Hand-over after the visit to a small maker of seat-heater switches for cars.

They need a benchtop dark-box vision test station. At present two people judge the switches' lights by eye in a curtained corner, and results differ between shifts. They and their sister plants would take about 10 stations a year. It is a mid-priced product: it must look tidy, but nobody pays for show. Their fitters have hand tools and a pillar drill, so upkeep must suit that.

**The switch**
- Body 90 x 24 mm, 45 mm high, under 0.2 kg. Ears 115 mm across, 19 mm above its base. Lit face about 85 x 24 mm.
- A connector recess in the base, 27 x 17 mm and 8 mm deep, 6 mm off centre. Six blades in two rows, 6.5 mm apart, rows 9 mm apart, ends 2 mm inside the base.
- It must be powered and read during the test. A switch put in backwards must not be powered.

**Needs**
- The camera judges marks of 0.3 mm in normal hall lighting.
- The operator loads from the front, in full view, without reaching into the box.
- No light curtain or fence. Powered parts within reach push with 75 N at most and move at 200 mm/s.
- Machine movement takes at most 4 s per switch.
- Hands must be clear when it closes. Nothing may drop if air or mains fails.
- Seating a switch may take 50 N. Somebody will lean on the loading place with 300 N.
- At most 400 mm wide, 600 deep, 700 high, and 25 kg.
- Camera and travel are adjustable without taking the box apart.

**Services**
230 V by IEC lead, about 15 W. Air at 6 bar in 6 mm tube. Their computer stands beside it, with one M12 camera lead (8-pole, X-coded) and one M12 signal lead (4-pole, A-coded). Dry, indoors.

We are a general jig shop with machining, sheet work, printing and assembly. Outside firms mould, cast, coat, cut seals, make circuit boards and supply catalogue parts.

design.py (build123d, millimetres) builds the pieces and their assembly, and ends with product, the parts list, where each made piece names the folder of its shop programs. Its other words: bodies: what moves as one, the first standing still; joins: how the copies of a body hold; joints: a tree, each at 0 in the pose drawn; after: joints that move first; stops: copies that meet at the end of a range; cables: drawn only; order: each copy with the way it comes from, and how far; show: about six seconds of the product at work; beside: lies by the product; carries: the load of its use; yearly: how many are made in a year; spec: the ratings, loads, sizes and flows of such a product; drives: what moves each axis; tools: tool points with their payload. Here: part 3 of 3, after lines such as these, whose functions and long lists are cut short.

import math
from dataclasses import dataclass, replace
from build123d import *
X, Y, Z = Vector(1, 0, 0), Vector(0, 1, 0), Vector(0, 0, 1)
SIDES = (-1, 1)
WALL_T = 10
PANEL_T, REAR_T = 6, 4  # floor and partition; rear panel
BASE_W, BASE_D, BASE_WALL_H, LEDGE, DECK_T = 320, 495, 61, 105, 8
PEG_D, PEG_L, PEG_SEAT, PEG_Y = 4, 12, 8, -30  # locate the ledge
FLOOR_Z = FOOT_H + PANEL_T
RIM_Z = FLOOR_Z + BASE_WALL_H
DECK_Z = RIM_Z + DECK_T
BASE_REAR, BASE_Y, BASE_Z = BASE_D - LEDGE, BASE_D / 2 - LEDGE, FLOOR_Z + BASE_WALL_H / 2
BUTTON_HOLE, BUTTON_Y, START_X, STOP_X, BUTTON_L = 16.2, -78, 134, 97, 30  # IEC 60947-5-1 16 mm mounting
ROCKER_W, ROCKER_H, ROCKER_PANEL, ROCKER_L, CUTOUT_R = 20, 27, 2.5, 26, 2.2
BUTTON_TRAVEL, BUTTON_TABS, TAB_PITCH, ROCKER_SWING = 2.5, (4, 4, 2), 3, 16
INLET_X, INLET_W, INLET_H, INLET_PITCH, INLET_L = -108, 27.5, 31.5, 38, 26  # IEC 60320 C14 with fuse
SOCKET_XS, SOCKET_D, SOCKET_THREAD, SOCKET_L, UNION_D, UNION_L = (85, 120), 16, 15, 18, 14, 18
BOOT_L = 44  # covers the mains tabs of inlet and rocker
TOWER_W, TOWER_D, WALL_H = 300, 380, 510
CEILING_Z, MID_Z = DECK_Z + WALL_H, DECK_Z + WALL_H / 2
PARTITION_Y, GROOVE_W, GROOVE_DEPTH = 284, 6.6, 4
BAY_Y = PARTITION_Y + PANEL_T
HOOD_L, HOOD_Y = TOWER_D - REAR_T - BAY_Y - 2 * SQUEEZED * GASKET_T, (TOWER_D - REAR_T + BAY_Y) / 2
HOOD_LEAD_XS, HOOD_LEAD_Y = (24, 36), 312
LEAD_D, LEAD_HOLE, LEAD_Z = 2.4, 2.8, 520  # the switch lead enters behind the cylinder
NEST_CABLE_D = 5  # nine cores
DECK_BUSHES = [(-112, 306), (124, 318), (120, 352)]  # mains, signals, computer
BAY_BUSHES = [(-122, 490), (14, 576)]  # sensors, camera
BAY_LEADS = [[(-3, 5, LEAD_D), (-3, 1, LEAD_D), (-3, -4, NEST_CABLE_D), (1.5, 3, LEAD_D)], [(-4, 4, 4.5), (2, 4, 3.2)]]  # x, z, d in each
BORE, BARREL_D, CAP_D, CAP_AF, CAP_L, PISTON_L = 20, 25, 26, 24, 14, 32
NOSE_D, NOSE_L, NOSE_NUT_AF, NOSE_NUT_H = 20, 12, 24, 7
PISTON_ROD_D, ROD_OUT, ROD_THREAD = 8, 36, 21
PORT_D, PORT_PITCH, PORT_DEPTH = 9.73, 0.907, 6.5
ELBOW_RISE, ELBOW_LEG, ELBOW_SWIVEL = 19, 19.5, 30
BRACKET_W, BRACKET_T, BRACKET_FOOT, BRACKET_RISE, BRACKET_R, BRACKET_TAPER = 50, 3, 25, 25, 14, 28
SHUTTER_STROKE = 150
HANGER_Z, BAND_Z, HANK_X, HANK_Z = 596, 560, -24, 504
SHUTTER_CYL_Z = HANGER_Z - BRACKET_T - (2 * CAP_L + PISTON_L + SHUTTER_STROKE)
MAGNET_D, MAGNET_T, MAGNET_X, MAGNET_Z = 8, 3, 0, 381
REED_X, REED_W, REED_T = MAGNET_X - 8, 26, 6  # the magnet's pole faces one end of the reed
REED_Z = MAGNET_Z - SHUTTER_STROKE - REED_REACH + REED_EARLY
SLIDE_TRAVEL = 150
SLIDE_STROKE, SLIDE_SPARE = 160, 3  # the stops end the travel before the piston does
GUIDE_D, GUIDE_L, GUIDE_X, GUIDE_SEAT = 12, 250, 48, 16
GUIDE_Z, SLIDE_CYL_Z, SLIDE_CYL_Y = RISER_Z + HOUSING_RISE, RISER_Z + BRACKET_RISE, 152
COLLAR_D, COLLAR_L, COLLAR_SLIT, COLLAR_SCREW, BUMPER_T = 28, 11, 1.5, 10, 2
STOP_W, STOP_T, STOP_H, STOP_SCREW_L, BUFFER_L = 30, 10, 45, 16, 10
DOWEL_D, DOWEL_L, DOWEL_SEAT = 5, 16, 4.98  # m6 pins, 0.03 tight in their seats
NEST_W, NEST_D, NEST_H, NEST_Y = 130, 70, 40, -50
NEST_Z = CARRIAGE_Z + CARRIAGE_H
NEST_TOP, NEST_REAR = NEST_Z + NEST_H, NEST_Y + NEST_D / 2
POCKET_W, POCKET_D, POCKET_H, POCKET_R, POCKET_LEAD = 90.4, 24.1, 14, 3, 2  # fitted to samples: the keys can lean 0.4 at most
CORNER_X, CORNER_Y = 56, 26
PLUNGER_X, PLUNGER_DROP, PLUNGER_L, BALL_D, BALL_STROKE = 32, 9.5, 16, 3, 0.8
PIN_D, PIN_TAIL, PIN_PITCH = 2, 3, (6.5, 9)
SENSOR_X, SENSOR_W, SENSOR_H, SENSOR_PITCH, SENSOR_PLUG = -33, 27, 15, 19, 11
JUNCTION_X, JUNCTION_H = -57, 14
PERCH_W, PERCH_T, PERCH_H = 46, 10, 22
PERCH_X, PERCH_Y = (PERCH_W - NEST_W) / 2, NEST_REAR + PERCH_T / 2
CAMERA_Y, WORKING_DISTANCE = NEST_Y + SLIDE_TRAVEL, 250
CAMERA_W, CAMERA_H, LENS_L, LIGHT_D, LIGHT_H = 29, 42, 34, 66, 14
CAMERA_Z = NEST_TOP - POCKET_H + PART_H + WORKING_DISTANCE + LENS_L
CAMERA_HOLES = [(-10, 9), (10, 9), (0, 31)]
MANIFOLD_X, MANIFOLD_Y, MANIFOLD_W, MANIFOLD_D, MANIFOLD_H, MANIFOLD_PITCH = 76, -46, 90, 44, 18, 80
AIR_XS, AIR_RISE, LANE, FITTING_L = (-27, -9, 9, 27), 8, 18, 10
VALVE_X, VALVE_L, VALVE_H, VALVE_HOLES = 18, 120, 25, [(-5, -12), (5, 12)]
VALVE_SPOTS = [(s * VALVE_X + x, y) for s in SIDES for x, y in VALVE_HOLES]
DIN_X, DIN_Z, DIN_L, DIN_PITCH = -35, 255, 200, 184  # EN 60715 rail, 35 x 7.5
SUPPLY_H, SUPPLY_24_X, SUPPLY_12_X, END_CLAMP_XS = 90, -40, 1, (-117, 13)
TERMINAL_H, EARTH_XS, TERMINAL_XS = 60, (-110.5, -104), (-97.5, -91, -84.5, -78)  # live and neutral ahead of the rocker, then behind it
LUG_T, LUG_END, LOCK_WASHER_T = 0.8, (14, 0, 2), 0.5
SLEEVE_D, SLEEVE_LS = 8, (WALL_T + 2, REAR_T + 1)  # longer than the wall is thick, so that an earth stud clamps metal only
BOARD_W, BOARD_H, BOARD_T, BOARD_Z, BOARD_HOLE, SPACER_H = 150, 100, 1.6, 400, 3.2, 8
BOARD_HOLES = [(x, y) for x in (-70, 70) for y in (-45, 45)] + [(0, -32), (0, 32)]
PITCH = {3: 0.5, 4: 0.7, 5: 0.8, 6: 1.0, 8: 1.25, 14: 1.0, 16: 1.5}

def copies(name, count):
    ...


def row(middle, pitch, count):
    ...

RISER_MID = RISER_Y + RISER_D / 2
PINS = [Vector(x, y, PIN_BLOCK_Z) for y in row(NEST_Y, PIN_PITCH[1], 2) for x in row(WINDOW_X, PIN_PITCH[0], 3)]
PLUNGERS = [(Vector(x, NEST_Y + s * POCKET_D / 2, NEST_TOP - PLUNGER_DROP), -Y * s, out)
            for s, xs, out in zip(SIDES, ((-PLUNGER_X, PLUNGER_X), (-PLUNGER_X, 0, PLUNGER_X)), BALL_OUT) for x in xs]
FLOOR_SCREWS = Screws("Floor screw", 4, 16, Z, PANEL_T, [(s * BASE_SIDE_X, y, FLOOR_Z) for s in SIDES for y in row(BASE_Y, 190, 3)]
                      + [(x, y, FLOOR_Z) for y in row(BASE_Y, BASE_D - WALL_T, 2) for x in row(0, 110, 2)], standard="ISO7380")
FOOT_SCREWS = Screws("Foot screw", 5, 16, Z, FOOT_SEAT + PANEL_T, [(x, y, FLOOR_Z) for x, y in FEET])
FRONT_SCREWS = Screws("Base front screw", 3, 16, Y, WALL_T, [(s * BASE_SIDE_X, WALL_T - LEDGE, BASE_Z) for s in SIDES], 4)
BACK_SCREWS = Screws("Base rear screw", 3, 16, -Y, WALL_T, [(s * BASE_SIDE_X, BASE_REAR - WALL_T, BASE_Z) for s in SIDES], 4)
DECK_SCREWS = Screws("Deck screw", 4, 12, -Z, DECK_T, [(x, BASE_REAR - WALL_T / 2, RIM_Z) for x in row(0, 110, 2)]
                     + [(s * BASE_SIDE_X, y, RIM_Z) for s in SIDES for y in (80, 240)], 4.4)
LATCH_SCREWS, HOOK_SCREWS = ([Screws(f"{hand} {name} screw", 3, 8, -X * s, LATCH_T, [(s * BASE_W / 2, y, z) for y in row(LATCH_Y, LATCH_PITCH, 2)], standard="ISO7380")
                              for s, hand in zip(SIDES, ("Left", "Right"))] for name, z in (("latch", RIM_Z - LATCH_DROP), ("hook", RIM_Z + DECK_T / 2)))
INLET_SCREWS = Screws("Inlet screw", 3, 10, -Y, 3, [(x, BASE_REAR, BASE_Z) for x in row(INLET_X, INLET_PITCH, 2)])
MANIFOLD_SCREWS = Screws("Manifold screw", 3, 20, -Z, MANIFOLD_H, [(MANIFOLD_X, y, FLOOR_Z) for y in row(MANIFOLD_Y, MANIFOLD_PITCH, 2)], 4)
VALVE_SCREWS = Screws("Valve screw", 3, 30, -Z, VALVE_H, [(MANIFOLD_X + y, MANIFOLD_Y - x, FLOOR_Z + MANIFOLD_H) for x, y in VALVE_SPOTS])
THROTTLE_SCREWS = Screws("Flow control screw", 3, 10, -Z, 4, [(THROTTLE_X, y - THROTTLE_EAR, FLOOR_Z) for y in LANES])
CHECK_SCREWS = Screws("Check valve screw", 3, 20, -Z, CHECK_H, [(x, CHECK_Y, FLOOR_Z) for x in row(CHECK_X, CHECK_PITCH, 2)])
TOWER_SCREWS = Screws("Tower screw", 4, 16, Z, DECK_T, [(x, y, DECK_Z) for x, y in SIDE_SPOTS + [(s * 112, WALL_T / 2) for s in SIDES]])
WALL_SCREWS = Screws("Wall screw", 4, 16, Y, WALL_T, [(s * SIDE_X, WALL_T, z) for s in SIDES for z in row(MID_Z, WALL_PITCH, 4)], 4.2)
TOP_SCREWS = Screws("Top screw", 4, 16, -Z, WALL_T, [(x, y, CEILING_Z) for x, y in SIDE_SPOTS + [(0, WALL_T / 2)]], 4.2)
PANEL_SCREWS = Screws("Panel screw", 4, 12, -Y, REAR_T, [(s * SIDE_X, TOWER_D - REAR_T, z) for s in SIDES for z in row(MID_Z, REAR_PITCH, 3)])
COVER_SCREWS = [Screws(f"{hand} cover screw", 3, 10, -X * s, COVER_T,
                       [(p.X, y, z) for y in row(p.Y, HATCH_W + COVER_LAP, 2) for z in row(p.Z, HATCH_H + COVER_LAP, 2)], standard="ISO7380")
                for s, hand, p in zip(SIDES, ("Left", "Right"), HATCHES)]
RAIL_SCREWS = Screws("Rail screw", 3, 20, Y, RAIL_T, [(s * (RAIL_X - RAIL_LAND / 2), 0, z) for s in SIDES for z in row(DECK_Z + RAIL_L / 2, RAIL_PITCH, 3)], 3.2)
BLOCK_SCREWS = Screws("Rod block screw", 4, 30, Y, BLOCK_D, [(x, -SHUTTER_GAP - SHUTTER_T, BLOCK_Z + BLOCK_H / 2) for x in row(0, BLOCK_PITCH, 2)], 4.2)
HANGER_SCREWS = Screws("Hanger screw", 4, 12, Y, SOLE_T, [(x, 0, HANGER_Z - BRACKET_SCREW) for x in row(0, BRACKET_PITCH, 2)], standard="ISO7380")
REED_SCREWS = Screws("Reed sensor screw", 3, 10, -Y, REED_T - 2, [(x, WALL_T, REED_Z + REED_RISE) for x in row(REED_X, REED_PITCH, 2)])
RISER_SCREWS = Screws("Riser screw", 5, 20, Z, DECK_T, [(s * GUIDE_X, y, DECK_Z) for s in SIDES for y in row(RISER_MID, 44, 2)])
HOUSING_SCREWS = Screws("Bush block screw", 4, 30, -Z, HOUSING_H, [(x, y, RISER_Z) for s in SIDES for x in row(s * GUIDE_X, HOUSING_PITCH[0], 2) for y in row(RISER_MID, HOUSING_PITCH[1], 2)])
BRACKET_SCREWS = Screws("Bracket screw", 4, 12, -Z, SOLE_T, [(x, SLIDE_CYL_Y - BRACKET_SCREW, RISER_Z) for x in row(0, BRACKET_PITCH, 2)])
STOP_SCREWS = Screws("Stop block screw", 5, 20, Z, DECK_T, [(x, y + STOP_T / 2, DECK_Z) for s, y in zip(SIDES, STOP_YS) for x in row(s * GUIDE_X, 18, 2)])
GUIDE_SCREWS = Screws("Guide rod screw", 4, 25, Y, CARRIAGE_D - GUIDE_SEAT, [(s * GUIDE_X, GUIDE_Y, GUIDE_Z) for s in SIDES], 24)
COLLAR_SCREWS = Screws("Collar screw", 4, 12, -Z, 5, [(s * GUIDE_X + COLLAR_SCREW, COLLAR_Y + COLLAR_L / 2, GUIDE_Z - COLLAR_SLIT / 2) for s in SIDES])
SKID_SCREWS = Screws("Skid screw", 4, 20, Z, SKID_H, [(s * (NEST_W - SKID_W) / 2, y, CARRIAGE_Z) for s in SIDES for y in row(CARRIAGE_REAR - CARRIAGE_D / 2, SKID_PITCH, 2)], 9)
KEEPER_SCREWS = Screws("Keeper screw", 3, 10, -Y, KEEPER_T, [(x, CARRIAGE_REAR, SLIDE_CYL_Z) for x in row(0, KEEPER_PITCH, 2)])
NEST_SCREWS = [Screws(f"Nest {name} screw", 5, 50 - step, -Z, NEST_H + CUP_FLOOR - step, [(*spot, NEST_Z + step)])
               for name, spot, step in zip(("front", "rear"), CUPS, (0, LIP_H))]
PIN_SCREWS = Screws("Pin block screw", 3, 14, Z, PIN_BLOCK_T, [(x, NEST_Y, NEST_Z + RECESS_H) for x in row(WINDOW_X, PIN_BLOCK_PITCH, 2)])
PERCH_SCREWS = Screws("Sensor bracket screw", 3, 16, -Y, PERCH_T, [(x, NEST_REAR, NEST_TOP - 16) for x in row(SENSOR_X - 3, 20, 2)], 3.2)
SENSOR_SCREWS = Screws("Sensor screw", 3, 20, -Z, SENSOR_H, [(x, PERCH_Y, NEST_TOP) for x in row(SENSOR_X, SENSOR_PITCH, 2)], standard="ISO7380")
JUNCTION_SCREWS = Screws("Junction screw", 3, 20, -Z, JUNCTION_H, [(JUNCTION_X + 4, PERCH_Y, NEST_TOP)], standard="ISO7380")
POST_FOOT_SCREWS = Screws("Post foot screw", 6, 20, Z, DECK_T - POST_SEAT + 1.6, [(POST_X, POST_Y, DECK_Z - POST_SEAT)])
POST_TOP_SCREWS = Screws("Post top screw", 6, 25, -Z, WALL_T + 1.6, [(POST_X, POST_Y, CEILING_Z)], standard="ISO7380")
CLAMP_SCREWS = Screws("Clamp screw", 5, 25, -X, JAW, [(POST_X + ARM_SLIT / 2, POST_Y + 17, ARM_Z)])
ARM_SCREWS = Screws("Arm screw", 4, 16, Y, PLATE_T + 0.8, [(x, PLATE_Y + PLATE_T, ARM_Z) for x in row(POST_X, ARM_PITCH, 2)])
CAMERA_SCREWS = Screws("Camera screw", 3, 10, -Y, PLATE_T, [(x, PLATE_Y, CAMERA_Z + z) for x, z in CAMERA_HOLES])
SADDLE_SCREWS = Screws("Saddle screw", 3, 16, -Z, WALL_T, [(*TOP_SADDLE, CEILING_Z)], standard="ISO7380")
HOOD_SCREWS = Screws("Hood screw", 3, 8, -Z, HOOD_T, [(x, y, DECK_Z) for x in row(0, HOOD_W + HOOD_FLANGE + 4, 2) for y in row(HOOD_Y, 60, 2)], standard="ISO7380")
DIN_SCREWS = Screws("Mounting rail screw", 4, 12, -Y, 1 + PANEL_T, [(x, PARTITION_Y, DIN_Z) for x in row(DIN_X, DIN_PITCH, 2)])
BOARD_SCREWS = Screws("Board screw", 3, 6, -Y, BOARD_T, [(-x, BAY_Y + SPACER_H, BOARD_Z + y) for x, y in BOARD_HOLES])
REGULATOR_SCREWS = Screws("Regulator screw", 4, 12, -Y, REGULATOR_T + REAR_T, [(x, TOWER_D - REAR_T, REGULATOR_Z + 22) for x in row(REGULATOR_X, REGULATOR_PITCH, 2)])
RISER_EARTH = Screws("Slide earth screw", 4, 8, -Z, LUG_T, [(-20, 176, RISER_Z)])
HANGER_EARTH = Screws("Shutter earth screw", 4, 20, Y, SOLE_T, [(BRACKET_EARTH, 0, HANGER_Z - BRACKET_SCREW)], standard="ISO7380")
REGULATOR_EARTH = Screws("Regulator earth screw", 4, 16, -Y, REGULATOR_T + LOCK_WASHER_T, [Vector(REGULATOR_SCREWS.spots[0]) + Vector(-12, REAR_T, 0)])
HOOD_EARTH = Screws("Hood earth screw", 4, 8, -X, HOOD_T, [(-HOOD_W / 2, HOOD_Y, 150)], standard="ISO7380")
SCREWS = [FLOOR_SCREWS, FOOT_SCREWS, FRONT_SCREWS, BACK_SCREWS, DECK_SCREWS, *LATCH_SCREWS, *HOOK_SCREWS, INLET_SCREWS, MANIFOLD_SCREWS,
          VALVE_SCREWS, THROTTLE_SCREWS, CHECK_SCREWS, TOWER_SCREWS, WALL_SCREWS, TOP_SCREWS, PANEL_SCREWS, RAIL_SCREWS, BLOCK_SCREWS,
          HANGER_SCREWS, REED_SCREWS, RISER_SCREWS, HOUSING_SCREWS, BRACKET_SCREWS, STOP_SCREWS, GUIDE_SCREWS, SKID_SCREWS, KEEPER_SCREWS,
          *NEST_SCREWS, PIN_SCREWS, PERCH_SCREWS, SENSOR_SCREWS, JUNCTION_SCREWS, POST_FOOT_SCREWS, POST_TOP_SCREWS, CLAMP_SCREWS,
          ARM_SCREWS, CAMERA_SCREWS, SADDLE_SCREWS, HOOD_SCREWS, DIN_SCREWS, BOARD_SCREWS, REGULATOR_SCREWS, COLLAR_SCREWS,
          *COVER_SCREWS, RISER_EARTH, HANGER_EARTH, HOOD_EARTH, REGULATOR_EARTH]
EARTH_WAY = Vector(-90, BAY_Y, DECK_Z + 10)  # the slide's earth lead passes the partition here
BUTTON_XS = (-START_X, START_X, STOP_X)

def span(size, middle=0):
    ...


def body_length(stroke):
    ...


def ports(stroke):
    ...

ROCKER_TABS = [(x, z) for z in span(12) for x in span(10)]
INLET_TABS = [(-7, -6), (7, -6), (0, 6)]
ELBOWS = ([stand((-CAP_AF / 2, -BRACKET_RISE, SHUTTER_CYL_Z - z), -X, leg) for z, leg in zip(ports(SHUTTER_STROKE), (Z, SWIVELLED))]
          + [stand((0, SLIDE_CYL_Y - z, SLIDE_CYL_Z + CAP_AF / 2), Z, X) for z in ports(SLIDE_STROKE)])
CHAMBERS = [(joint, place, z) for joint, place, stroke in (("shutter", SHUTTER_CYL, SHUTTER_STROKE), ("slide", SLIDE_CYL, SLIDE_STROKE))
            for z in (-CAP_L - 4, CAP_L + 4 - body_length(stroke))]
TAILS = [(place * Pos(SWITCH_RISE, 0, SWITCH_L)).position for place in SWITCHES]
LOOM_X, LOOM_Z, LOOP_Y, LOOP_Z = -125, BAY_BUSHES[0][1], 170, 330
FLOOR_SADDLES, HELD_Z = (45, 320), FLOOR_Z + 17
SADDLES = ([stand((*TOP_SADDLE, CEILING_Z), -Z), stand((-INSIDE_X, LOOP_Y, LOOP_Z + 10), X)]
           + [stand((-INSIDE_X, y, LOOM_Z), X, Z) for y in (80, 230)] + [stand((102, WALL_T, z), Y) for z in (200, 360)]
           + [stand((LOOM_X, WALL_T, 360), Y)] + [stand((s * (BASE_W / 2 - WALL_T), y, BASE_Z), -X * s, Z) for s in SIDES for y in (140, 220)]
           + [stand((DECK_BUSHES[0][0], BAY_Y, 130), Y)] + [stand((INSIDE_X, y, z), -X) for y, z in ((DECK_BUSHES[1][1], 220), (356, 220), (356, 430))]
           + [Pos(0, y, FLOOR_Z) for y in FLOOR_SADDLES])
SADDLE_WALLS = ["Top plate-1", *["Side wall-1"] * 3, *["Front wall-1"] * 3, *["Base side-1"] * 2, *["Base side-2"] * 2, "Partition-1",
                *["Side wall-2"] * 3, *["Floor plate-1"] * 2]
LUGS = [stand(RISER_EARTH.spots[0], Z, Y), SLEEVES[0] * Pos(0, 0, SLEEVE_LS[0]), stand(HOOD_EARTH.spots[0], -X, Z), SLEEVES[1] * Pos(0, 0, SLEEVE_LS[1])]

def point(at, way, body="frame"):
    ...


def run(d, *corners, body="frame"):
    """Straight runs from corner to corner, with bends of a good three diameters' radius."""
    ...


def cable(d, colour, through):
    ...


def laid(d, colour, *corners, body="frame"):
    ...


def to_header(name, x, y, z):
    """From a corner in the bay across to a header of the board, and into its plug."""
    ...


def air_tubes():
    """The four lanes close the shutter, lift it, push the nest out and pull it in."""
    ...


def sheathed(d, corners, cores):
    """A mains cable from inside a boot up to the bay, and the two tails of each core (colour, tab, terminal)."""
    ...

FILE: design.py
def mains_wires():
    (bush_x, bush_y), foot, low, high = DECK_BUSHES[0], DIN_Z - TERMINAL_H / 2, DIN_Z - SUPPLY_H / 2, DIN_Z + SUPPLY_H / 2
    up, wall, z = 2 * bush_x - INLET_X, 22 - BASE_W / 2, BASE_Z
    wires = sheathed(6, [(INLET_X, BASE_REAR - BOOT_L + 4, z), (INLET_X, bush_y, z), (INLET_X, bush_y, 165)],
                     [(colour, (INLET_X + u, BASE_REAR - INLET_L, z + v), (x, BAY_Y + 9, foot))
                      for colour, (u, v), x in zip(("brown", "blue", "green"), INLET_TABS, (*TERMINAL_XS[:2], EARTH_XS[0]))])
    wires += sheathed(7, [(0, BOOT_L - LEDGE - 4, z), (0, 0, z), (0, FLOOR_SADDLES[0] - 8, HELD_Z), (0, 75, HELD_Z),
                          (wall, 115, z), (wall, 250, z), (up, 275, z), (up, bush_y, z), (up, bush_y, 165)],
                      [(colour, (u, ROCKER_L - LEDGE, z + v), (x, BAY_Y + 20 - v / 2, foot))
                       for colour, (u, v), x in zip(("brown", "blue") * 2, ROCKER_TABS, TERMINAL_XS)])
    for s, colour, pole, terminal_x in zip(SIDES, ("brown", "blue"), ("black", "red"), TERMINAL_XS[2:]):
        for supply_x, y, name in ((SUPPLY_24_X, BAY_Y + 26, "24 V"), (SUPPLY_12_X, BAY_Y + 38, "12 V")):
            x, y, pin = supply_x + 4 * s, y + 2 * s, X * 1.25 * s
            plug = [Vector(p) + pin for p in to_header(name, x, y, high + 45)[1:]]
            wires += [laid(2, colour, (terminal_x, y, foot), (terminal_x, y, low - 20), (x, y, low - 20), (x, y, low)),
                      laid(1.6, pole, (x, y, high), (x, y, high + 12), *plug)]
    return wires


def earth_wires():
    """From the earth terminals to the slide, the shutter's cylinder, the hood, the filter regulator and the supplies' 0 V."""
    slide, hanger, hood, regulator = [(place * Pos(LUG_END)).position for place in LUGS]
    (first, second), (foot, head), (x, _, z) = EARTH_XS, span(TERMINAL_H, DIN_Z), EARTH_WAY
    loom_x, loom_z, y, zero = BAY_BUSHES[0][0] + BAY_LEADS[0][3][0], LOOM_Z + BAY_LEADS[0][3][1], BAY_Y + 18, SUPPLY_24_X - 4
    ways = [[slide, slide + Y * 15, (slide.X, 250, z), (x, 250, z), (x, y + 15, z), (x, y + 15, 160), (second, y + 15, 200), (second, y + 15, foot)],
            [hanger, hanger - X * 15, (loom_x, 30, loom_z), (loom_x, y, loom_z), (loom_x, y, head + 60), (first, y, head + 20), (first, y, head)],
            [hood, hood + Z * 8, (second, HOOD_Y, 200), (second, HOOD_Y, foot)],
            [regulator, regulator - Z * 8, (regulator.X, 360, 185), (first, 360, 185), (first, 360, 115), (first, HOOD_Y, 115), (first, HOOD_Y, foot)],
            [(second, y, head), (second, y, head + 32), (zero, y, head + 32), (zero, y, DIN_Z + SUPPLY_H / 2)]]
    return [laid(LEAD_D, "green", *way) for way in ways]


def base_cables():
    """A core to each tab of a button, with a loop that lets the ledge lift; four to each valve; the signal cable to the computer's socket."""
    (bush_x, bush_y), tab, wall, cables = DECK_BUSHES[1], DECK_Z - BUTTON_L, BASE_W / 2 - WALL_T - 4, []
    for k, (name, x, tabs) in enumerate(zip(("start left", "start right", "stop"), BUTTON_XS, BUTTON_TABS)):
        y, z, side, turn = bush_y - 7 + 3 * k, 44 + 3 * k, math.copysign(wall, x), x - math.copysign(60, x)
        way = [(turn, BUTTON_Y, z), (turn, BUTTON_Y - 11, z), (side, BUTTON_Y - 11, z), *[(side, 60, z), (wall, 60, z)] * (x < 0),
               (wall, y, z), (bush_x, y, z), *to_header(name, bush_x, y, 318 + 4 * k)]
        for step, colour in zip(row(0, TAB_PITCH, tabs), ("blue", "brown", "white", "black")):
            apart = Vector(1, 1, 1) * step / 4
            cables.append(laid(1, colour, (x + step, BUTTON_Y + apart.Y, tab), (x + step, BUTTON_Y + apart.Y, z + apart.Z), *[Vector(p) + apart for p in way]))
    for s, name in zip(SIDES, ("shutter valve", "slide valve")):
        start, y, z = MANIFOLD_Y - s * VALVE_X, bush_y + 4.5 - 2 * s, FLOOR_Z + MANIFOLD_H + 17 + 2 * s
        cables.append(laid(3.2, "grey", (MANIFOLD_X + VALVE_L / 2, start, z), (wall, start, z), (wall, y, z), (bush_x, y, z), *to_header(name, bush_x, y, 333 + 2 * s)))
    x, y = DECK_BUSHES[2]
    return cables + [laid(3.2, "grey", (SOCKET_XS[1], BASE_REAR - SOCKET_L, BASE_Z), (SOCKET_XS[1], y, BASE_Z), (x + 5, y, RIM_Z - 5),
                          *to_header("computer", x + 5, y, 475))]


def camera_cables():
    (x, z), (down_x, down_y), top = BAY_BUSHES[1], DECK_BUSHES[2], CAMERA_Z + CAMERA_H + 14
    light_z = CAMERA_Z - LENS_L - LIGHT_H / 2
    return [laid(4.5, "black", (0, CAMERA_Y, top), (0, CAMERA_Y, z + 4), (x - 4, CAMERA_Y + 25, z + 4), (x - 4, down_y + 8, z + 4), (down_x + 12, down_y + 8, z + 4),
                 (down_x + 12, down_y + 8, 160), (down_x - 3, down_y, 110), (down_x - 3, down_y, BASE_Z + 20), (SOCKET_XS[0], down_y, BASE_Z),
                 (SOCKET_XS[0], BASE_REAR - SOCKET_L, BASE_Z)),
            laid(3.2, "black", (LIGHT_D / 2, CAMERA_Y, light_z), (52, CAMERA_Y, light_z), (52, CAMERA_Y, z + 4), (x + 2, CAMERA_Y + 25, z + 4),
                 (x + 2, BAY_Y + 35, z + 4), *to_header("light", x + 2, BAY_Y + 35, 480)[1:])]


def hank():
    """The shutter switch's spare lead: three turns beside the cylinder, drawn together at the waist."""
    through = [point(TAILS[0], -Z), point((-21, -29, 518), -Z)]
    for k in range(3):
        y, wide, top, foot = -32 - 2.5 * k, (12, 5.5, 9)[k], 551 - (0, 5, 2)[k], 444 + (0, 6, 3)[k]
        through += [point((HANK_X + 1.3, y, HANK_Z), -Z), point((HANK_X + wide, y, foot + 18), -Z), point((HANK_X + 1, y, foot), -X),
                    point((HANK_X - wide, y, foot + 24), Z), point((HANK_X - 1.3, y, HANK_Z), Z), point((HANK_X - wide, y - 1, top - 11), Z),
                    point((HANK_X, y - 1, top), X), point((HANK_X + wide, y - 2, top - 11), -Z)]
    return through + [point((HANK_X + 3.8, -35, HANK_Z), -Z), point((-18, -25, HANK_Z - 14), Y), point((-14, -14, HANK_Z), (0.4, 0.3, 1)),
                      point((-2, -9, LEAD_Z - 8), (0.3, 0.1, 1))]


def sensor_leads():
    y, z, (near, far) = WALL_T + 10, TAILS[1].Z, HOOD_LEAD_XS
    return [cable(LEAD_D, "white", hank() + run(LEAD_D, (0, 0, LEAD_Z), (0, y, LEAD_Z), (LOOM_X, y, LOOM_Z + 5), *to_header("shutter up", LOOM_X, BAY_Y + 42, LOOM_Z + 5))),
            # The hank's twist tie
            cable(1.2, "#c9962a", [point((HANK_X + 1 + 5.6 * math.cos(a), -34.5 + 5.6 * math.sin(a), HANK_Z - 1.5 + a / 4), (-math.sin(a), math.cos(a), 0.04))
                                   for a in [k * math.pi / 2 for k in range(9)]]),
            laid(LEAD_D, "white", (REED_X - REED_W / 2, WALL_T + REED_T / 2, REED_Z), (LOOM_X, y, REED_Z + 25), (LOOM_X, y, LOOM_Z + 1),
                 *to_header("shutter down", LOOM_X, BAY_Y + 37, LOOM_Z + 1)),
            laid(LEAD_D, "white", TAILS[1], (0, 250, z), (far, PARTITION_Y, z), (far, HOOD_LEAD_Y, z), *to_header("slide out", far, HOOD_LEAD_Y, 315)),
            laid(LEAD_D, "white", TAILS[2], (0, HOOD_LEAD_Y, z), (near, HOOD_LEAD_Y, z), (near, HOOD_LEAD_Y, DIN_Z), *to_header("slide in", near, HOOD_LEAD_Y + 8, 310))]


def nest_wires():
    """Each probe has a wire of its own to the junction, and the presence sensor three."""
    plug, side, face = NEST_TOP + SENSOR_H + SENSOR_PLUG, -NEST_W / 2, PERCH_Y - PERCH_T / 2
    wires = []
    for k, (s, colour) in enumerate(zip(SIDES, ("#b5643c", "#2a7fd4"))):
        x, top = JUNCTION_X - 5 + 3 * k, plug + 7 + 3 * k
        sensor = [((SENSOR_X - 2 + 4 * k, PERCH_Y, plug), (-0.6, 0, 1)), ((-51, PERCH_Y - 3 + 4 * k, top), -X), ((-66 + 2 * k, PERCH_Y - 3 + 4 * k, plug - 3), -Z),
                  ((x, PERCH_Y, NEST_TOP + JUNCTION_H), (0.3, 0, -1))]
        wires.append(cable(1.6, colour, [point(p, way, "carriage") for p, way in sensor]))
        for j, pin in enumerate(PINS[3 * k:3 * k + 3]):
            lane = NEST_Y + s * (3.5 - 1.4 * j)
            probe = [(pin - Vector(0.6, 0, PIN_TAIL - 0.5), (-1, -0.25 * s * j, -0.4)), ((pin.X - 11, lane, NEST_Z + 1.4), -X), ((side + 2, lane, NEST_Z + 2), -X),
                     ((side - 3.5 + k, lane - 5 + 4 * k, NEST_Z + 9), (0, -0.7 + 0.6 * k, 1)), ((side - 4 + 2 * k, lane - 7 + 9 * k, NEST_TOP - 8), (0, 0.4, 1)),
                     ((x, face, NEST_TOP + 8 + 3 * s * (j - 1)), Y)]
            wires.append(cable(1.3, colour, [point(p, way, "carriage") for p, way in probe]))
    wires.append(laid(1.6, "black", (SENSOR_X, PERCH_Y, plug), (SENSOR_X, PERCH_Y, plug + 6), (JUNCTION_X - 2, PERCH_Y + 3, plug + 6),
                      (JUNCTION_X - 2, PERCH_Y + 3, NEST_TOP + JUNCTION_H), body="carriage"))
    loop = [point((JUNCTION_X - 3, PERCH_Y + PERCH_T / 2, NEST_TOP + 8), Y, "carriage")]
    fixed = run(NEST_CABLE_D, (LOOM_X, LOOP_Y, LOOP_Z), (LOOM_X, LOOP_Y, LOOM_Z - 4), *to_header("nest", LOOM_X, BAY_Y + 30, LOOM_Z - 4))
    return wires + [cable(NEST_CABLE_D, "black", loop + fixed)]


# ---------------------------------------------------------------- the product
def made(material, finish, *names):
    return {n: {"folder": n.lower().replace(" ", "_"), "material": material, "finish": finish} for n in names}


def unit(name, finish, material, grams, *threads, **more):
    return {"bought": name, "finish": finish, "material": material, "grams": grams, **({"threads": list(threads)} if threads else {}), **more}


def thread(male, d, start, way, length, pitch=None):
    return {"male": male, "d": d, "pitch": pitch or PITCH[d], "from": list(start), "to": list(Vector(start) + way * length)}


def cylinder(name, stroke, boss):
    title = f"double-acting air cylinder {BORE} x {stroke}, magnet piston, rubber bumpers, 10 bar"
    mount = ((0, 0, -body_length(stroke)), -Z) if boss else (ORIGIN, Z)  # the thread of an unused nose is not listed
    threads = [thread(True, NOSE_D, *mount, NOSE_L, 1.5)] + [thread(False, PORT_D, (CAP_AF / 2, 0, z), -X, PORT_DEPTH, PORT_PITCH) for z in ports(stroke)]
    return {f"{name} cylinder": unit(title, "#e9e9e4 paint", ALUMINIUM, 150, *threads),
            f"{name} piston rod": unit(title, "chrome", "steel C45", 105, thread(True, PISTON_ROD_D, (0, 0, ROD_OUT), -Z, ROD_THREAD))}


def put(way, travel, *names):
    return {"put": list(names), "from": list(way), "travel": travel}


def drive(*sets):
    return [put(-s.into, s.length + s.sunk + 5, *s.names) for s in sets]


def group(name, first, *steps):
    return {"group": name, "steps": [{"put": first}, *steps]}


def saddles(wall):
    return [f"Cable saddle-{k}" for k, name in enumerate(SADDLE_WALLS, 1) if name == wall]


def fit_elbow(k, way):
    return put(way, 15, f"Elbow stud-{k}", f"Elbow body-{k}", f"Release ring-{k}")


def fit_earth(k, way):
    return [put(way, 15, name) for name in (f"Earth lug-{k + 1}", f"Earth washer-{k}", f"Earth nut-{k}")]


def fit_switch(k, way):
    return [put(way, 20, f"Cylinder switch-{k}"), {"put": [f"Switch band-{k}"], "in_place": "wound"}]  # opened, laid round the barrel and screwed shut


PHENOLIC, ALUMINIUM, ACETAL, STEEL, STAINLESS, BRASS = "phenolic laminate", "aluminium 6061-T6", "acetal (POM)", "mild steel S235", "stainless steel 303", "brass C360"
SHAFTING = "hardened shaft steel"
GLOSS_BLACK, ANODISED = "#0c0c0e plastic", "#242528 anodised"
ELBOW, BUSH_UNIT, LATCH = "push-in swivel elbow G1/8 for 4 mm tube", "linear ball bush block SC12LUU", "toggle latch with hook, 45 mm"
START, STOP = "push button 16 mm, blue, 1 NO + 1 NC, 24 V 3 A", "push button 16 mm, red, 1 NC, 24 V 3 A"
MAINS_SWITCH, PRESENCE = "rocker switch, two-pole, snap-in for panels to 3.2 mm, 250 V 10 A", "convergent infrared sensor with plug, 10 to 40 mm on black, PNP, 24 V 0.5 W"
COLLAR = "slit clamp collar 12 x 28 x 11 with bonded bumper"
ORIGIN = (0, 0, 0)
RAIL_UNITS = ["End clamp-1", *copies("Earth terminal", 2), *copies("Terminal", 4), "Main supply-1", "Part supply-1", "End clamp-2"]
BRIGHT_SCREWS = [WALL_SCREWS, TOP_SCREWS, HANGER_SCREWS, POST_TOP_SCREWS, SADDLE_SCREWS, SENSOR_SCREWS, *NEST_SCREWS, *LATCH_SCREWS, *HOOK_SCREWS,
                 BRACKET_SCREWS, RISER_EARTH, HANGER_EARTH, HOOD_EARTH, REGULATOR_EARTH, REGULATOR_SCREWS]

product = {
    "name": "Dark-box vision test station",
    "yearly": 10,
    "pieces": {
        **made(PHENOLIC, GLOSS_BLACK, "Floor plate", "Base front", "Base rear", "Base side", "Deck", "Ledge", "Front wall", "Side wall", "Top plate",
               "Rear panel", "Partition", "Shutter", "Hatch cover"),
        **made(ALUMINIUM, ANODISED, "Shutter rail", "Rod block", "Riser", "Stop block", "Carriage", "Sensor bracket", "Camera post", "Camera arm", "Camera plate"),
        **made(ACETAL, "#1c1d1c plastic", "Nest", "Pin block", "Skid"),
        **made(STEEL, "nickel", "Cylinder bracket", "Keeper plate"),
        **made("aluminium 5052-H32", "black paint", "Slide hood"),
        **made(SHAFTING, "steel", "Guide rod"),
        **made(STAINLESS, "stainless steel", "Nest cup"),
        **made(BRASS, "brass", "Floating bush"),
        **made("foam", "black foam", "Sill strip", "Partition strip", "Hood gasket", "Door seal"),
        **made("FR4", "green", "Control board"),
        **cylinder("Shutter", SHUTTER_STROKE, True), **cylinder("Slide", SLIDE_STROKE, False),
        "Nose nut": unit("cylinder mounting nut M20 x 1.5", "chrome", STEEL, 11, thread(False, NOSE_D, ORIGIN, Z, NOSE_NUT_H, 1.5)),
        "Elbow stud": unit(ELBOW, "brass", BRASS, 7, thread(True, PORT_D, ORIGIN, -Z, 5, PORT_PITCH)),
        "Elbow body": unit(ELBOW, "black plastic", "PBT-GF30", 2),
        "Release ring": unit(ELBOW, "#2a9fe8 plastic", ACETAL, 0.2),
        "Cylinder switch": unit("reed cylinder switch, 24 V 0.1 A, no indicator, with two-core lead", "light grey plastic", "PA6", 6),
        "Switch band": unit("switch band clip with clamp screw for a 25 mm barrel", "stainless steel", "stainless steel 304", 4, flexible=True),
        "Reed sensor": unit("reed proximity sensor, slotted flange, 1.2 to 1.8 mT, 24 V 0.5 A, with two-core lead", "black plastic", "PA6", 4),
        "Bush block": unit(BUSH_UNIT, "aluminium", ALUMINIUM, 125),  # fixed through its 4.3 holes; their M5 ends are unused and not drawn
        "Ball bush": unit(BUSH_UNIT, "blackened steel", "bearing steel 100Cr6", 80),
        "Collar": unit(COLLAR, "blackened steel", STEEL, 38, thread(False, 4, (COLLAR_SCREW, COLLAR_L / 2, -COLLAR_SLIT / 2), -Z, 9)),
        "Collar bumper": unit(COLLAR, "black rubber", "TPU", 1),
        "Buffer": unit("rubber buffer 12 x 10, 40 Shore A, 18 N/mm, with M6 stud", "black rubber", "rubber NR", 4, thread(True, 6, ORIGIN, -Z, STOP_T)),
        "Ball plunger": unit("ball plunger M5 x 16, acetal ball, 3 to 10 N, with locking patch", "stainless steel", STAINLESS, 2, thread(True, 5, ORIGIN, -Z, PLUNGER_L)),
        # The part passes the balls at about 20 N. They then press with 4 to 5 N each and grip it with 8 N of friction against the probes' 3 N.
        "Test probe": unit("spring test probe, 3 mm flat head, 0.5 N at 2 mm, in a 2 mm receptacle with press ring, 3 A", "gold", BRASS, 0.5),
        "Presence sensor": unit(PRESENCE, "#8d8a84 plastic", "PC", 5),
        "Sensor plug": unit(PRESENCE, "white plastic", "PA6", 1),
        "Junction": unit("keyed harness connector, 10-pole, screw mount, with strain relief", "#23233a plastic", "PA6", 3),
        "Foot": unit("rubber foot 24 x 10 with steel washer", "black rubber", "rubber", 5),
        "Latch": unit(LATCH, "nickel", STEEL, 14), "Latch hook": unit(LATCH, "nickel", STEEL, 3),
        "Camera": unit("GigE camera, 2 megapixels, C-mount, PoE 2.5 W", "black paint", ALUMINIUM, 90, thread(False, 25.4, ORIGIN, Z, 6, 0.794),
                       *[thread(False, 3, (x, CAMERA_W / 2, z), -Y, 5) for x, z in CAMERA_HOLES]),
        "Lens": unit("C-mount lens 16 mm f/1.4", "black paint", ALUMINIUM, 60, thread(True, 25.4, ORIGIN, Z, 4, 0.794), thread(False, 27, (0, 0, -LENS_L), Z, 5, 0.5)),
        "Ring light": unit("LED ring light 24 V 2 W for an M27 filter thread", "black paint", ALUMINIUM, 60, thread(True, 27, ORIGIN, Z, 4, 0.5)),
        "Start button": unit(START, "chrome", BRASS, 12, thread(True, 16, ORIGIN, -Z, 14, 1)), "Start cap": unit(START, "#35b0f0 plastic", "PC", 1),
        "Stop button": unit(STOP, "chrome", BRASS, 12, thread(True, 16, ORIGIN, -Z, 14, 1)), "Stop cap": unit(STOP, "#ee2410 plastic", "PC", 1),
        "Button nut": unit("panel nut M16 x 1", "nickel", BRASS, 3, thread(False, 16, ORIGIN, Z, 3, 1)),
        "Rocker frame": unit(MAINS_SWITCH, "black plastic", "PA6 V0", 9), "Rocker": unit(MAINS_SWITCH, "#d01014 plastic", "PC V0", 2),
        "Mains inlet": unit("mains inlet IEC 60320 C14 with 2 A slow fuse, 250 V", "black plastic", "PA6 V0", 16),
        "Rocker boot": unit("adhesive-lined insulating boot 20 x 27", "black rubber", "TPE", 4),
        "Inlet boot": unit("adhesive-lined insulating boot 27 x 31", "black rubber", "TPE", 5),
        "Earth lug": unit("toothed ring terminal M4 for 1 mm2", "tin", BRASS, 1),
        **{f"{name} earth sleeve": unit(f"spacer sleeve 4.3 x {SLEEVE_D} x {length}", "nickel", BRASS, round(0.3 * length, 1))
           for name, length in zip(("Shutter", "Regulator"), SLEEVE_LS)},
        "Toothed washer": unit("serrated lock washer DIN 6798 A 4.3", "zinc steel", "spring steel", 0.2),  # bites through the bracket's paint
        **{name: unit(f"M12 panel socket, {kind}, M16 x 1.5", "nickel", BRASS, 18, thread(True, SOCKET_D, ORIGIN, -Z, SOCKET_THREAD))  # keys not drawn
           for name, kind in (("Panel socket", "8-pole, X-coded, IEC 61076-2-109"), ("Signal socket", "4-pole, A-coded, IEC 61076-2-101"))},
        "Socket nut": unit("panel nut M16 x 1.5", "nickel", BRASS, 3, thread(False, SOCKET_D, ORIGIN, Z, 3)),
        "Bulkhead union": unit("push-in bulkhead union for 6 mm tube, M14 x 1", "nickel", BRASS, 22, thread(True, UNION_D, ORIGIN, -Z, UNION_L)),
        "Union nut": unit("panel nut M14 x 1", "nickel", BRASS, 3, thread(False, UNION_D, ORIGIN, Z, 4)),
        "Manifold": unit("valve manifold, two stations, with push-in fittings", "aluminium", ALUMINIUM, 140,
                         *[thread(False, 3, (x, y, MANIFOLD_H), -Z, 7) for x, y in VALVE_SPOTS],
                         *[thread(False, PORT_D, (s * VALVE_X, MANIFOLD_D / 2, AIR_RISE), -Y, PORT_DEPTH, PORT_PITCH) for s in SIDES]),
        "Valve": unit("solenoid valve 5/3, exhaust centre, 1.5 to 8 bar, 24 V 1 W, with four-core lead", "light grey paint", ALUMINIUM, 90),
        "Silencer": unit("sintered silencer G1/8", "brass", BRASS, 7, thread(True, PORT_D, ORIGIN, -Z, 5, PORT_PITCH)),
        "Flow control": unit("in-line one-way flow control, meter-in with free exhaust, for 4 mm tube", "black plastic", "PBT-GF30", 15),
        "Check valve": unit("pilot check valve with through pilot line and manual release, for 4 mm tube", "aluminium", ALUMINIUM, 35),
        "Filter regulator": unit("filter regulator G1/8 with gauge and bracket, inlet to 10 bar, low range 0.2 to 2 bar", "light grey paint", ALUMINIUM, 180,
                                 thread(False, PORT_D, (15, 0, 0), -X, PORT_DEPTH, PORT_PITCH)),
        "Shutoff valve": unit("venting hand valve G1/8 for 6 mm tube", "black plastic", "PBT-GF30", 25, thread(True, PORT_D, ORIGIN, -Z, 5, PORT_PITCH)),
        "Mounting rail": unit("DIN rail EN 60715 35 x 7.5, 200 long", "zinc steel", STEEL, 66),
        "End clamp": unit("end bracket with DIN rail clip", "grey plastic", "PA6 V0", 5),
        "Main supply": unit("power supply 230 V to 24 V 60 W with DIN rail clip", "dark grey plastic", "PC V0", 190),
        "Part supply": unit("power supply 230 V to 12 V 15 W with DIN rail clip", "dark grey plastic", "PC V0", 78),
        "Terminal": unit("terminal block 2.5 mm2, four conductors, with DIN rail clip", "grey plastic", "PA6 V0", 12),
        "Earth terminal": unit("earth terminal block 2.5 mm2, four conductors, with DIN rail clip", "green plastic", "PA6 V0", 16),
        "Spacer": unit("hexagon spacer M3 x 8, male and female", "brass", BRASS, 2, thread(True, 3, ORIGIN, -Z, PANEL_T), thread(False, 3, (0, 0, SPACER_H), -Z, 6)),
        "Grommet": unit("rubber grommet for a 24 mm hole in 8 mm", "black rubber", "rubber EPDM", 2),
        "Lower grommet": unit("split rubber grommet for a 24 mm hole in 6 mm, four ways", "black rubber", "rubber EPDM", 5),
        "Upper grommet": unit("split rubber grommet for a 24 mm hole in 6 mm, two ways", "black rubber", "rubber EPDM", 5),
        "Hood grommet": unit("rubber grommet for a 7 mm hole", "black rubber", "rubber EPDM", 0.2),
        "Rear plug": unit("rubber blanking plug for a 24 mm hole in 4 mm", "black rubber", "rubber EPDM", 5),
        "Cable saddle": unit("cable saddle clip 22 mm with tie, self-adhesive or screwed", "black plastic", "PA6", 2),  # ties not drawn
        "Tested switch": unit("seat heater switch under test", "#1a1a1c plastic", "ABS", 60),
        "Rod nut": {"bought": "ISO4035 M8"}, "Stop nut": {"bought": "ISO4035 M6"}, "Foot nut": {"bought": "ISO7040 M5"}, "Saddle nut": {"bought": "ISO10511 M3"},
        "Post washer": {"bought": "ISO7089 M6"}, "Arm washer": {"bought": "ISO7089 M4"}, "Dowel": {"bought": f"ISO2338 {DOWEL_D}x{DOWEL_L}"},
        **{name: {"bought": "ISO4032 M4"} for name in ("Regulator nut", "Mounting rail nut", "Earth nut")}, "Earth washer": {"bought": "DIN137 M4"},
        "Stop screw": {"bought": f"ISO4026 M6x{STOP_SCREW_L}"}, "Ledge pin": {"bought": f"ISO2338 {PEG_D}x{PEG_L}"}, "Magnet": {"bought": f"MAGNET {MAGNET_D}x{MAGNET_T}"},
        **{s.name: {"bought": f"{s.standard} M{s.m}x{s.length}", "finish": "stainless steel" if s in BRIGHT_SCREWS else "blackened steel"} for s in SCREWS},
    },
    "bodies": {
        "frame": ["Floor plate-1"],
        "shutter": ["Shutter-1", "Sill strip-1", "Door seal-1", "Magnet-1", "Rod block-1", "Rod nut-1", "Shutter piston rod-1", *BLOCK_SCREWS.names],
        "carriage": ["Carriage-1", "Nest-1", "Pin block-1", "Sensor bracket-1", "Presence sensor-1", "Sensor plug-1", "Junction-1", "Floating bush-1",
                     "Keeper plate-1", "Rod nut-2", "Slide piston rod-1", *copies("Ball plunger", len(PLUNGERS)), *copies("Test probe", len(PINS)),
                     *[c for name in ("Guide rod", "Collar", "Collar bumper", "Collar screw", "Skid", "Nest cup") for c in copies(name, 2)], "Dowel-3", "Dowel-4",
                     *[c for s in (GUIDE_SCREWS, SKID_SCREWS, KEEPER_SCREWS, *NEST_SCREWS, PIN_SCREWS, PERCH_SCREWS, SENSOR_SCREWS, JUNCTION_SCREWS) for c in s.names]],
        "start left": ["Start cap-1"], "start right": ["Start cap-2"], "stop": ["Stop cap-1"], "rocker": ["Rocker-1"],
    },
    # The screws of shutter, carriage, guides, brackets and stops go in with removable thread locker, which is listed for the stop screw only
    "joins": [
        ["Sill strip-1", "Shutter-1", "glue"], ["Door seal-1", "Shutter-1", "glue"], ["Magnet-1", "Shutter-1", "glue"], ["Rocker frame-1", "Base front-1", "snap"],
        ["Partition strip-1", "Partition-1", "glue"], ["Hood gasket-1", "Partition-1", "glue"], ["Hood gasket-2", "Rear panel-1", "glue"],
        ["Rocker boot-1", "Rocker frame-1", "glue"], ["Inlet boot-1", "Mains inlet-1", "glue"], ["Camera arm-1", "Camera post-1", "clamp"],
        ["Stop screw-1", "Stop block-1", "glue"],  # removable thread locker, besides its lock nut
        *[[f"Ledge pin-{k}", f"Base side-{k}", "glue"] for k in (1, 2)], *[[f"Collar-{k}", f"Guide rod-{k}", "clamp"] for k in (1, 2)],
        *[[f"Elbow body-{k}", f"Elbow stud-{k}", "press"] for k in (1, 2, 3, 4)],  # sold as one; the body swivels on its stud
        *[[dowel, seat, "press"] for dowel, seat in zip(copies("Dowel", 4), ["Riser-1"] * 2 + ["Carriage-1"] * 2)],
        *[[f"{name} grommet-1", "Partition-1", "press"] for name in ("Lower", "Upper")], ["Rear plug-1", "Rear panel-1", "press"],
        *[[probe, "Pin block-1", "press"] for probe in copies("Test probe", len(PINS))],
        *[[saddle, wall, "glue"] for saddle, wall in zip(copies("Cable saddle", len(SADDLES))[1:], SADDLE_WALLS[1:])],
        *[[f"Switch band-{k}", held, "clamp"] for k, tube in ((1, "Shutter"), (2, "Slide"), (3, "Slide")) for held in (f"{tube} cylinder-1", f"Cylinder switch-{k}")],
        *[[clip, "Mounting rail-1", "clamp"] for clip in RAIL_UNITS],
    ],
    "joints": [
        {"name": "slide", "type": "slide", "on": "frame", "moves": "carriage", "at": [0, RISER_MID, GUIDE_Z], "axis": [0, 1, 0], "range": [0, SLIDE_TRAVEL]},
        {"name": "shutter", "type": "slide", "on": "frame", "moves": "shutter", "at": [0, -BRACKET_RISE, SHUTTER_CYL_Z], "axis": [0, 0, -1],
         "range": [0, SHUTTER_STROKE], "after": {"slide": SLIDE_TRAVEL}},
        *[{"name": name, "type": "slide", "on": "frame", "moves": name, "at": [x, BUTTON_Y, DECK_Z], "axis": [0, 0, -1], "range": [0, BUTTON_TRAVEL]}
          for name, x in zip(("start left", "start right", "stop"), BUTTON_XS)],
        {"name": "rocker", "type": "hinge", "on": "frame", "moves": "rocker", "at": [0, -LEDGE - 1, BASE_Z], "axis": [-1, 0, 0], "range": [0, ROCKER_SWING]},
    ],
    "stops": [
        {"joint": "slide", "at": 0, "between": ["Collar bumper-1", "Bush block-1"]},
        {"joint": "slide", "at": SLIDE_TRAVEL, "between": ["Guide rod-1", "Stop screw-1"]},
        *[{"joint": "shutter", "at": end, "between": ["Shutter piston rod-1", "Shutter cylinder-1"]} for end in (0, SHUTTER_STROKE)],
    ],
    # The filter regulator gives 2 bar at most, at which a 20 bore with an 8 rod pulls with 53 N and pushes with 63 N.
    # With the shutter's weight of 5 N, all four strokes stay under the 75 N allowed for an unguarded part.
    "drives": [{"joint": name.lower(), "by": [f"{name} cylinder-1", f"{name} piston rod-1"], "rated": 53, "peak": 63, "speed": 200} for name in ("Shutter", "Slide")],
    "tools": [{"on": "Nest-1", "at": [0, NEST_Y, NEST_TOP - POCKET_H], "payload_kg": 0.2}],

    # 230 V, 0.2 A: inlet with 2 A fuse, terminals, both poles through the rocker, terminals, both supplies. In the base it is sheathed and booted.
    # Earth: the rail, the slide, the shutter's cylinder, the hood, the filter regulator and 0 V. Other touchable metal has two insulations from the mains.
    # 24 V, 2.5 A (0.6 A used at most): main supply to the board's header "24 V" and its 1 A fuse. 5 V, 45 mA: the board's regulator, for its controller.
    # 12 V, 1.25 A: part supply to header "12 V", a 0.5 A fuse, the part relay and a resistor that limits a short to 0.36 A.
    #   Each test probe has its own core in the nine-core nest cable; the board puts it on 12 V, on 0 V or leaves it open, and reads its volts.
    # Coil rail, 24 V, 0.2 A: through the stop button's closed contact and a self-holding relay, which only a fresh two-hand start pulls in.
    #   The button cuts the part's power and all four valve coils. Both cylinders vent unthrottled and halt by their seals' friction;
    #   the check valve keeps the shutter from sinking. For service: air off, push the nest in, lift the ledge and press that valve's release.
    # Valves: 42 mA a coil, each from a 500 mA transistor of the board, by a four-core cable a valve. Ring light: 83 mA, likewise.
    # Wired interlocks: shutter down and nest in are fed through both start buttons, pressed within 0.5 s and held;
    #   nest out is fed through the shutter's upper switch; the nest is kept on its stop through its inner switch and the reed sensor in series.
    # Inputs: two start buttons (four cores each), three cylinder switches and the reed sensor (a two-core lead each),
    #   the presence sensor (three cores of the nest cable) and the test result (in the computer cable, with the trigger).
    # Camera: power and data from the computer, by its own cable from the left panel socket, which is X-coded.
    #   The signal socket is A-coded (1 24 V, 2 trigger, 3 0 V, 4 result), so that neither lead fits the other's socket.
    # Cycle: a part and both starts held, nest in, shutter down, test, shutter up, nest out; each move waits for the last one's switch.
    #   The sequence is the controller's program, which is left out
    # The air tubes are listed among the cables, and the plugs on the board's headers are not drawn
    "cables": air_tubes() + mains_wires() + earth_wires() + base_cables() + camera_cables() + sensor_leads() + nest_wires(),
    "order": [
        {"put": ["Floor plate-1"]},
        put(-Z, 15, *copies("Foot", 4)), *drive(FOOT_SCREWS), put(Z, 15, *copies("Foot nut", 4)),
        put(Z, 20, *copies("Base side", 2)), put(-Y, 20, "Base front-1"), put(Y, 20, "Base rear-1"), *drive(FRONT_SCREWS, BACK_SCREWS, FLOOR_SCREWS),
        put(-Y, 35, "Rocker frame-1", "Rocker-1"), put(Y, 35, "Mains inlet-1", "Bulkhead union-1", "Panel socket-1", "Signal socket-1"), *drive(INLET_SCREWS),
        put(-Y, 25, "Inlet boot-1", "Union nut-1", *copies("Socket nut", 2)), put(Y, 25, "Rocker boot-1"),
        put(X, 20, *saddles("Base side-1")), put(-X, 20, *saddles("Base side-2")), put(Z, 15, *copies("Ledge pin", 2), *saddles("Floor plate-1")),
        put(Z, 70, "Manifold-1", "Check valve-1", *copies("Flow control", 4)), *drive(MANIFOLD_SCREWS, CHECK_SCREWS, THROTTLE_SCREWS),
        put(X, 15, *copies("Silencer", 2)), put(Z, 50, *copies("Valve", 2)), *drive(VALVE_SCREWS),
        group("guide", ["Riser-1"], put(-Z, 20, "Dowel-1", "Dowel-2"), put(Z, 10, "Earth lug-1"), *drive(RISER_EARTH),
              *[put(Z, 20, f"Bush block-{k}", f"Ball bush-{k}") for k in (1, 2)], *drive(HOUSING_SCREWS)),  # tightened once the slide runs free
        group("slide drive", ["Slide cylinder-1", "Slide piston rod-1"], put(-Y, 220, "Cylinder bracket-2"), put(-Y, 200, "Nose nut-2"),
              fit_elbow(3, Z), fit_elbow(4, Z), *fit_switch(2, Z), *fit_switch(3, Z),
              put(-Y, 30, "Rod nut-2"), put(-Y, 30, "Keeper plate-1"), put(-Y, 30, "Floating bush-1")),
        group("carriage", ["Carriage-1"], put(Z, 20, "Dowel-3", "Dowel-4"), put(-Z, 20, *copies("Skid", 2)), *drive(SKID_SCREWS)),
        group("probes", ["Pin block-1"], put(Z, 20, *copies("Test probe", len(PINS)))),
        group("nest", ["Nest-1"], put(-Z, 40, "@probes"), *drive(PIN_SCREWS),
              put(-Y, 30, *copies("Ball plunger", 2)), put(Y, 30, *copies("Ball plunger", 5)[2:]),
              put(Y, 20, "Sensor bracket-1"), *drive(PERCH_SCREWS),
              put(Z, 20, "Presence sensor-1", "Sensor plug-1"), put(Z, 20, "Junction-1"), *drive(SENSOR_SCREWS, JUNCTION_SCREWS)),
        group("camera", ["Camera post-1"], put(Z, 100, "Camera arm-1"), *drive(CLAMP_SCREWS),
              put(-Y, 20, "Camera plate-1"), put(-Y, 10, *copies("Arm washer", 2)), *drive(ARM_SCREWS),
              put(-Y, 20, "Camera-1"), *drive(CAMERA_SCREWS), put(-Z, 15, "Lens-1"), put(-Z, 15, "Ring light-1")),
        group("electrics", ["Partition-1"],
              put(Y, 20, "Mounting rail-1", "Lower grommet-1", "Upper grommet-1", "Hood gasket-1", *saddles("Partition-1"), *copies("Spacer", len(BOARD_HOLES))),
              *drive(DIN_SCREWS), put(-Y, 15, *copies("Mounting rail nut", 2)), put(Z, 10, "Partition strip-1"),
              *[put(X, DIN_L, name) for name in RAIL_UNITS],
              put(Y, 20, "Control board-1"), *drive(BOARD_SCREWS)),
        group("hood", ["Slide hood-1"], put(Z, 10, *copies("Hood grommet", 2)), *drive(HOOD_EARTH), *fit_earth(2, -X)),
        group("shutter drive", ["Shutter cylinder-1", "Shutter piston rod-1"], put(-Z, 25, "Rod nut-1"), put(-Z, 20, "Rod block-1"), *fit_switch(1, -X)),
        group("front", ["Front wall-1"], put(Y, 20, "Reed sensor-1", *saddles("Front wall-1")), *drive(REED_SCREWS),
              put(-Y, 20, "Cylinder bracket-1", *copies("Shutter rail", 2)), *drive(RAIL_SCREWS, HANGER_SCREWS, HANGER_EARTH),
              put(Y, 25, "Shutter earth sleeve-1"), *fit_earth(1, Y)),
        group("shutter", ["Shutter-1"], put(Y, 10, "Magnet-1"), put(Y, 10, "Door seal-1"), put(-Z, 10, "Sill strip-1")),
        group("ledge", ["Ledge-1"], *[put(Z, 40, f"{name} button-{k}", f"{name} cap-{k}") for name, k in (("Start", 1), ("Start", 2), ("Stop", 1))],
              put(-Z, 30, *copies("Button nut", 3))),
        put(Z, 30, "@ledge"), put(-X, 20, "Latch-1", "Latch hook-1"), put(X, 20, "Latch-2", "Latch hook-2"), *drive(*LATCH_SCREWS, *HOOK_SCREWS),
        group("tower", ["Deck-1"], put(Z, 20, *copies("Grommet", 3)),
              put(Z, 20, "@guide"), *drive(RISER_SCREWS), put(Z, 50, "@slide drive"), *drive(BRACKET_SCREWS),
              put(Y, GUIDE_L, *copies("Guide rod", 2)), put(-Y, 60, "@carriage"), *drive(GUIDE_SCREWS, KEEPER_SCREWS),
              *[put(Y, 20, f"Collar-{k}", f"Collar bumper-{k}") for k in (1, 2)], *drive(COLLAR_SCREWS),
              put(Z, 60, *copies("Stop block", 2)), *drive(STOP_SCREWS), put(-Y, 20, "Buffer-1"), put(Y, 20, "Stop screw-1"), put(Y, 10, "Stop nut-1"),
              put(Z, 30, "@nest"), put(Z, 10, *copies("Nest cup", 2)), *drive(*NEST_SCREWS),
              put(Z, 90, "@camera"), put(-Z, 10, "Post washer-2"), *drive(POST_FOOT_SCREWS),
              put(-X, 30, "Side wall-1"), put(X, 30, "Side wall-2"), put(X, 20, *saddles("Side wall-1")),
              put(Z, WALL_H, "@front"), *drive(WALL_SCREWS, TOWER_SCREWS), put(Z, WALL_H, "@electrics"),
              put(Y, 100, "@hood"), *drive(HOOD_SCREWS), put(-X, 20, *saddles("Side wall-2")),
              {"put": ["@shutter"], "path": [[0, 0, 140], [0, -50, 0]]}, {"put": ["@shutter drive"], "path": [[0, 0, -15], [0, -50, 0]]},
              put(Z, 20, "Nose nut-1"), *drive(BLOCK_SCREWS), fit_elbow(1, -X), fit_elbow(2, -X)),
        put(Z, 40, "@tower"), *drive(DECK_SCREWS),
        group("top", ["Top plate-1"], put(-Z, 10, "Cable saddle-1"), put(Y, 20, "Saddle nut-1"), *drive(SADDLE_SCREWS)),
        put(Z, 40, "@top"), put(Z, 10, "Post washer-1"), *drive(TOP_SCREWS, POST_TOP_SCREWS),
        group("rear", ["Rear panel-1"], put(Y, 20, "Filter regulator-1", "Rear plug-1"), put(Y, 10, "Toothed washer-1"), *drive(REGULATOR_SCREWS, REGULATOR_EARTH),
              put(-Y, 20, "Hood gasket-2", "Regulator earth sleeve-1", *copies("Regulator nut", 2)), *fit_earth(3, -Y), put(X, 15, "Shutoff valve-1")),
        put(Y, 30, "@rear"), *drive(PANEL_SCREWS),
        put(-X, 20, "Hatch cover-1"), put(X, 20, "Hatch cover-2"), *drive(*COVER_SCREWS),  # once the camera and the reed sensor are set
        put(Z, 50, "Tested switch-1"),
    ],
    "show": [{"move": {"start left": BUTTON_TRAVEL, "start right": BUTTON_TRAVEL}, "seconds": 0.3},
             {"move": {"slide": SLIDE_TRAVEL}, "seconds": 1.1}, {"move": {"shutter": SHUTTER_STROKE}, "seconds": 1.1},
             {"move": {"start left": 0, "start right": 0}, "seconds": 0.2}, {"light": True, "seconds": 1},
             {"move": {"shutter": 0}, "seconds": 1.1}, {"move": {"slide": 0}, "seconds": 1.1}],
    "beside": ["Tested switch-1"],
    "carries": [{"on": ["Nest-1"], "newtons": 50}],  # a hand seats the part
    "spec": {"grams": 19000, "volts": 230, "watts": 15, "size": [BASE_W, None, CEILING_Z + WALL_T],
             "loads": [{"in": f"{name} cylinder-1", "bar": 6} for name in ("Shutter", "Slide")]
             + [{"on": "Nest-1", "newtons": 300, "way": [0, 0, -1], "at": [0, NEST_Y - CORNER_Y, NEST_TOP]}],  # a hand leans on it
             "flows": [{"of": "air", "bar": 6, "bore": 1.5, "in": list((elbow * Pos(ELBOW_LEG - 4, 0, ELBOW_RISE)).position),
                        "out": list((cylinder_at * Pos(-BORE / 3, 0, z)).position), "open": {joint: SLIDE_TRAVEL / 2}}
                       for elbow, (joint, cylinder_at, z) in zip(ELBOWS, CHAMBERS)]},
}
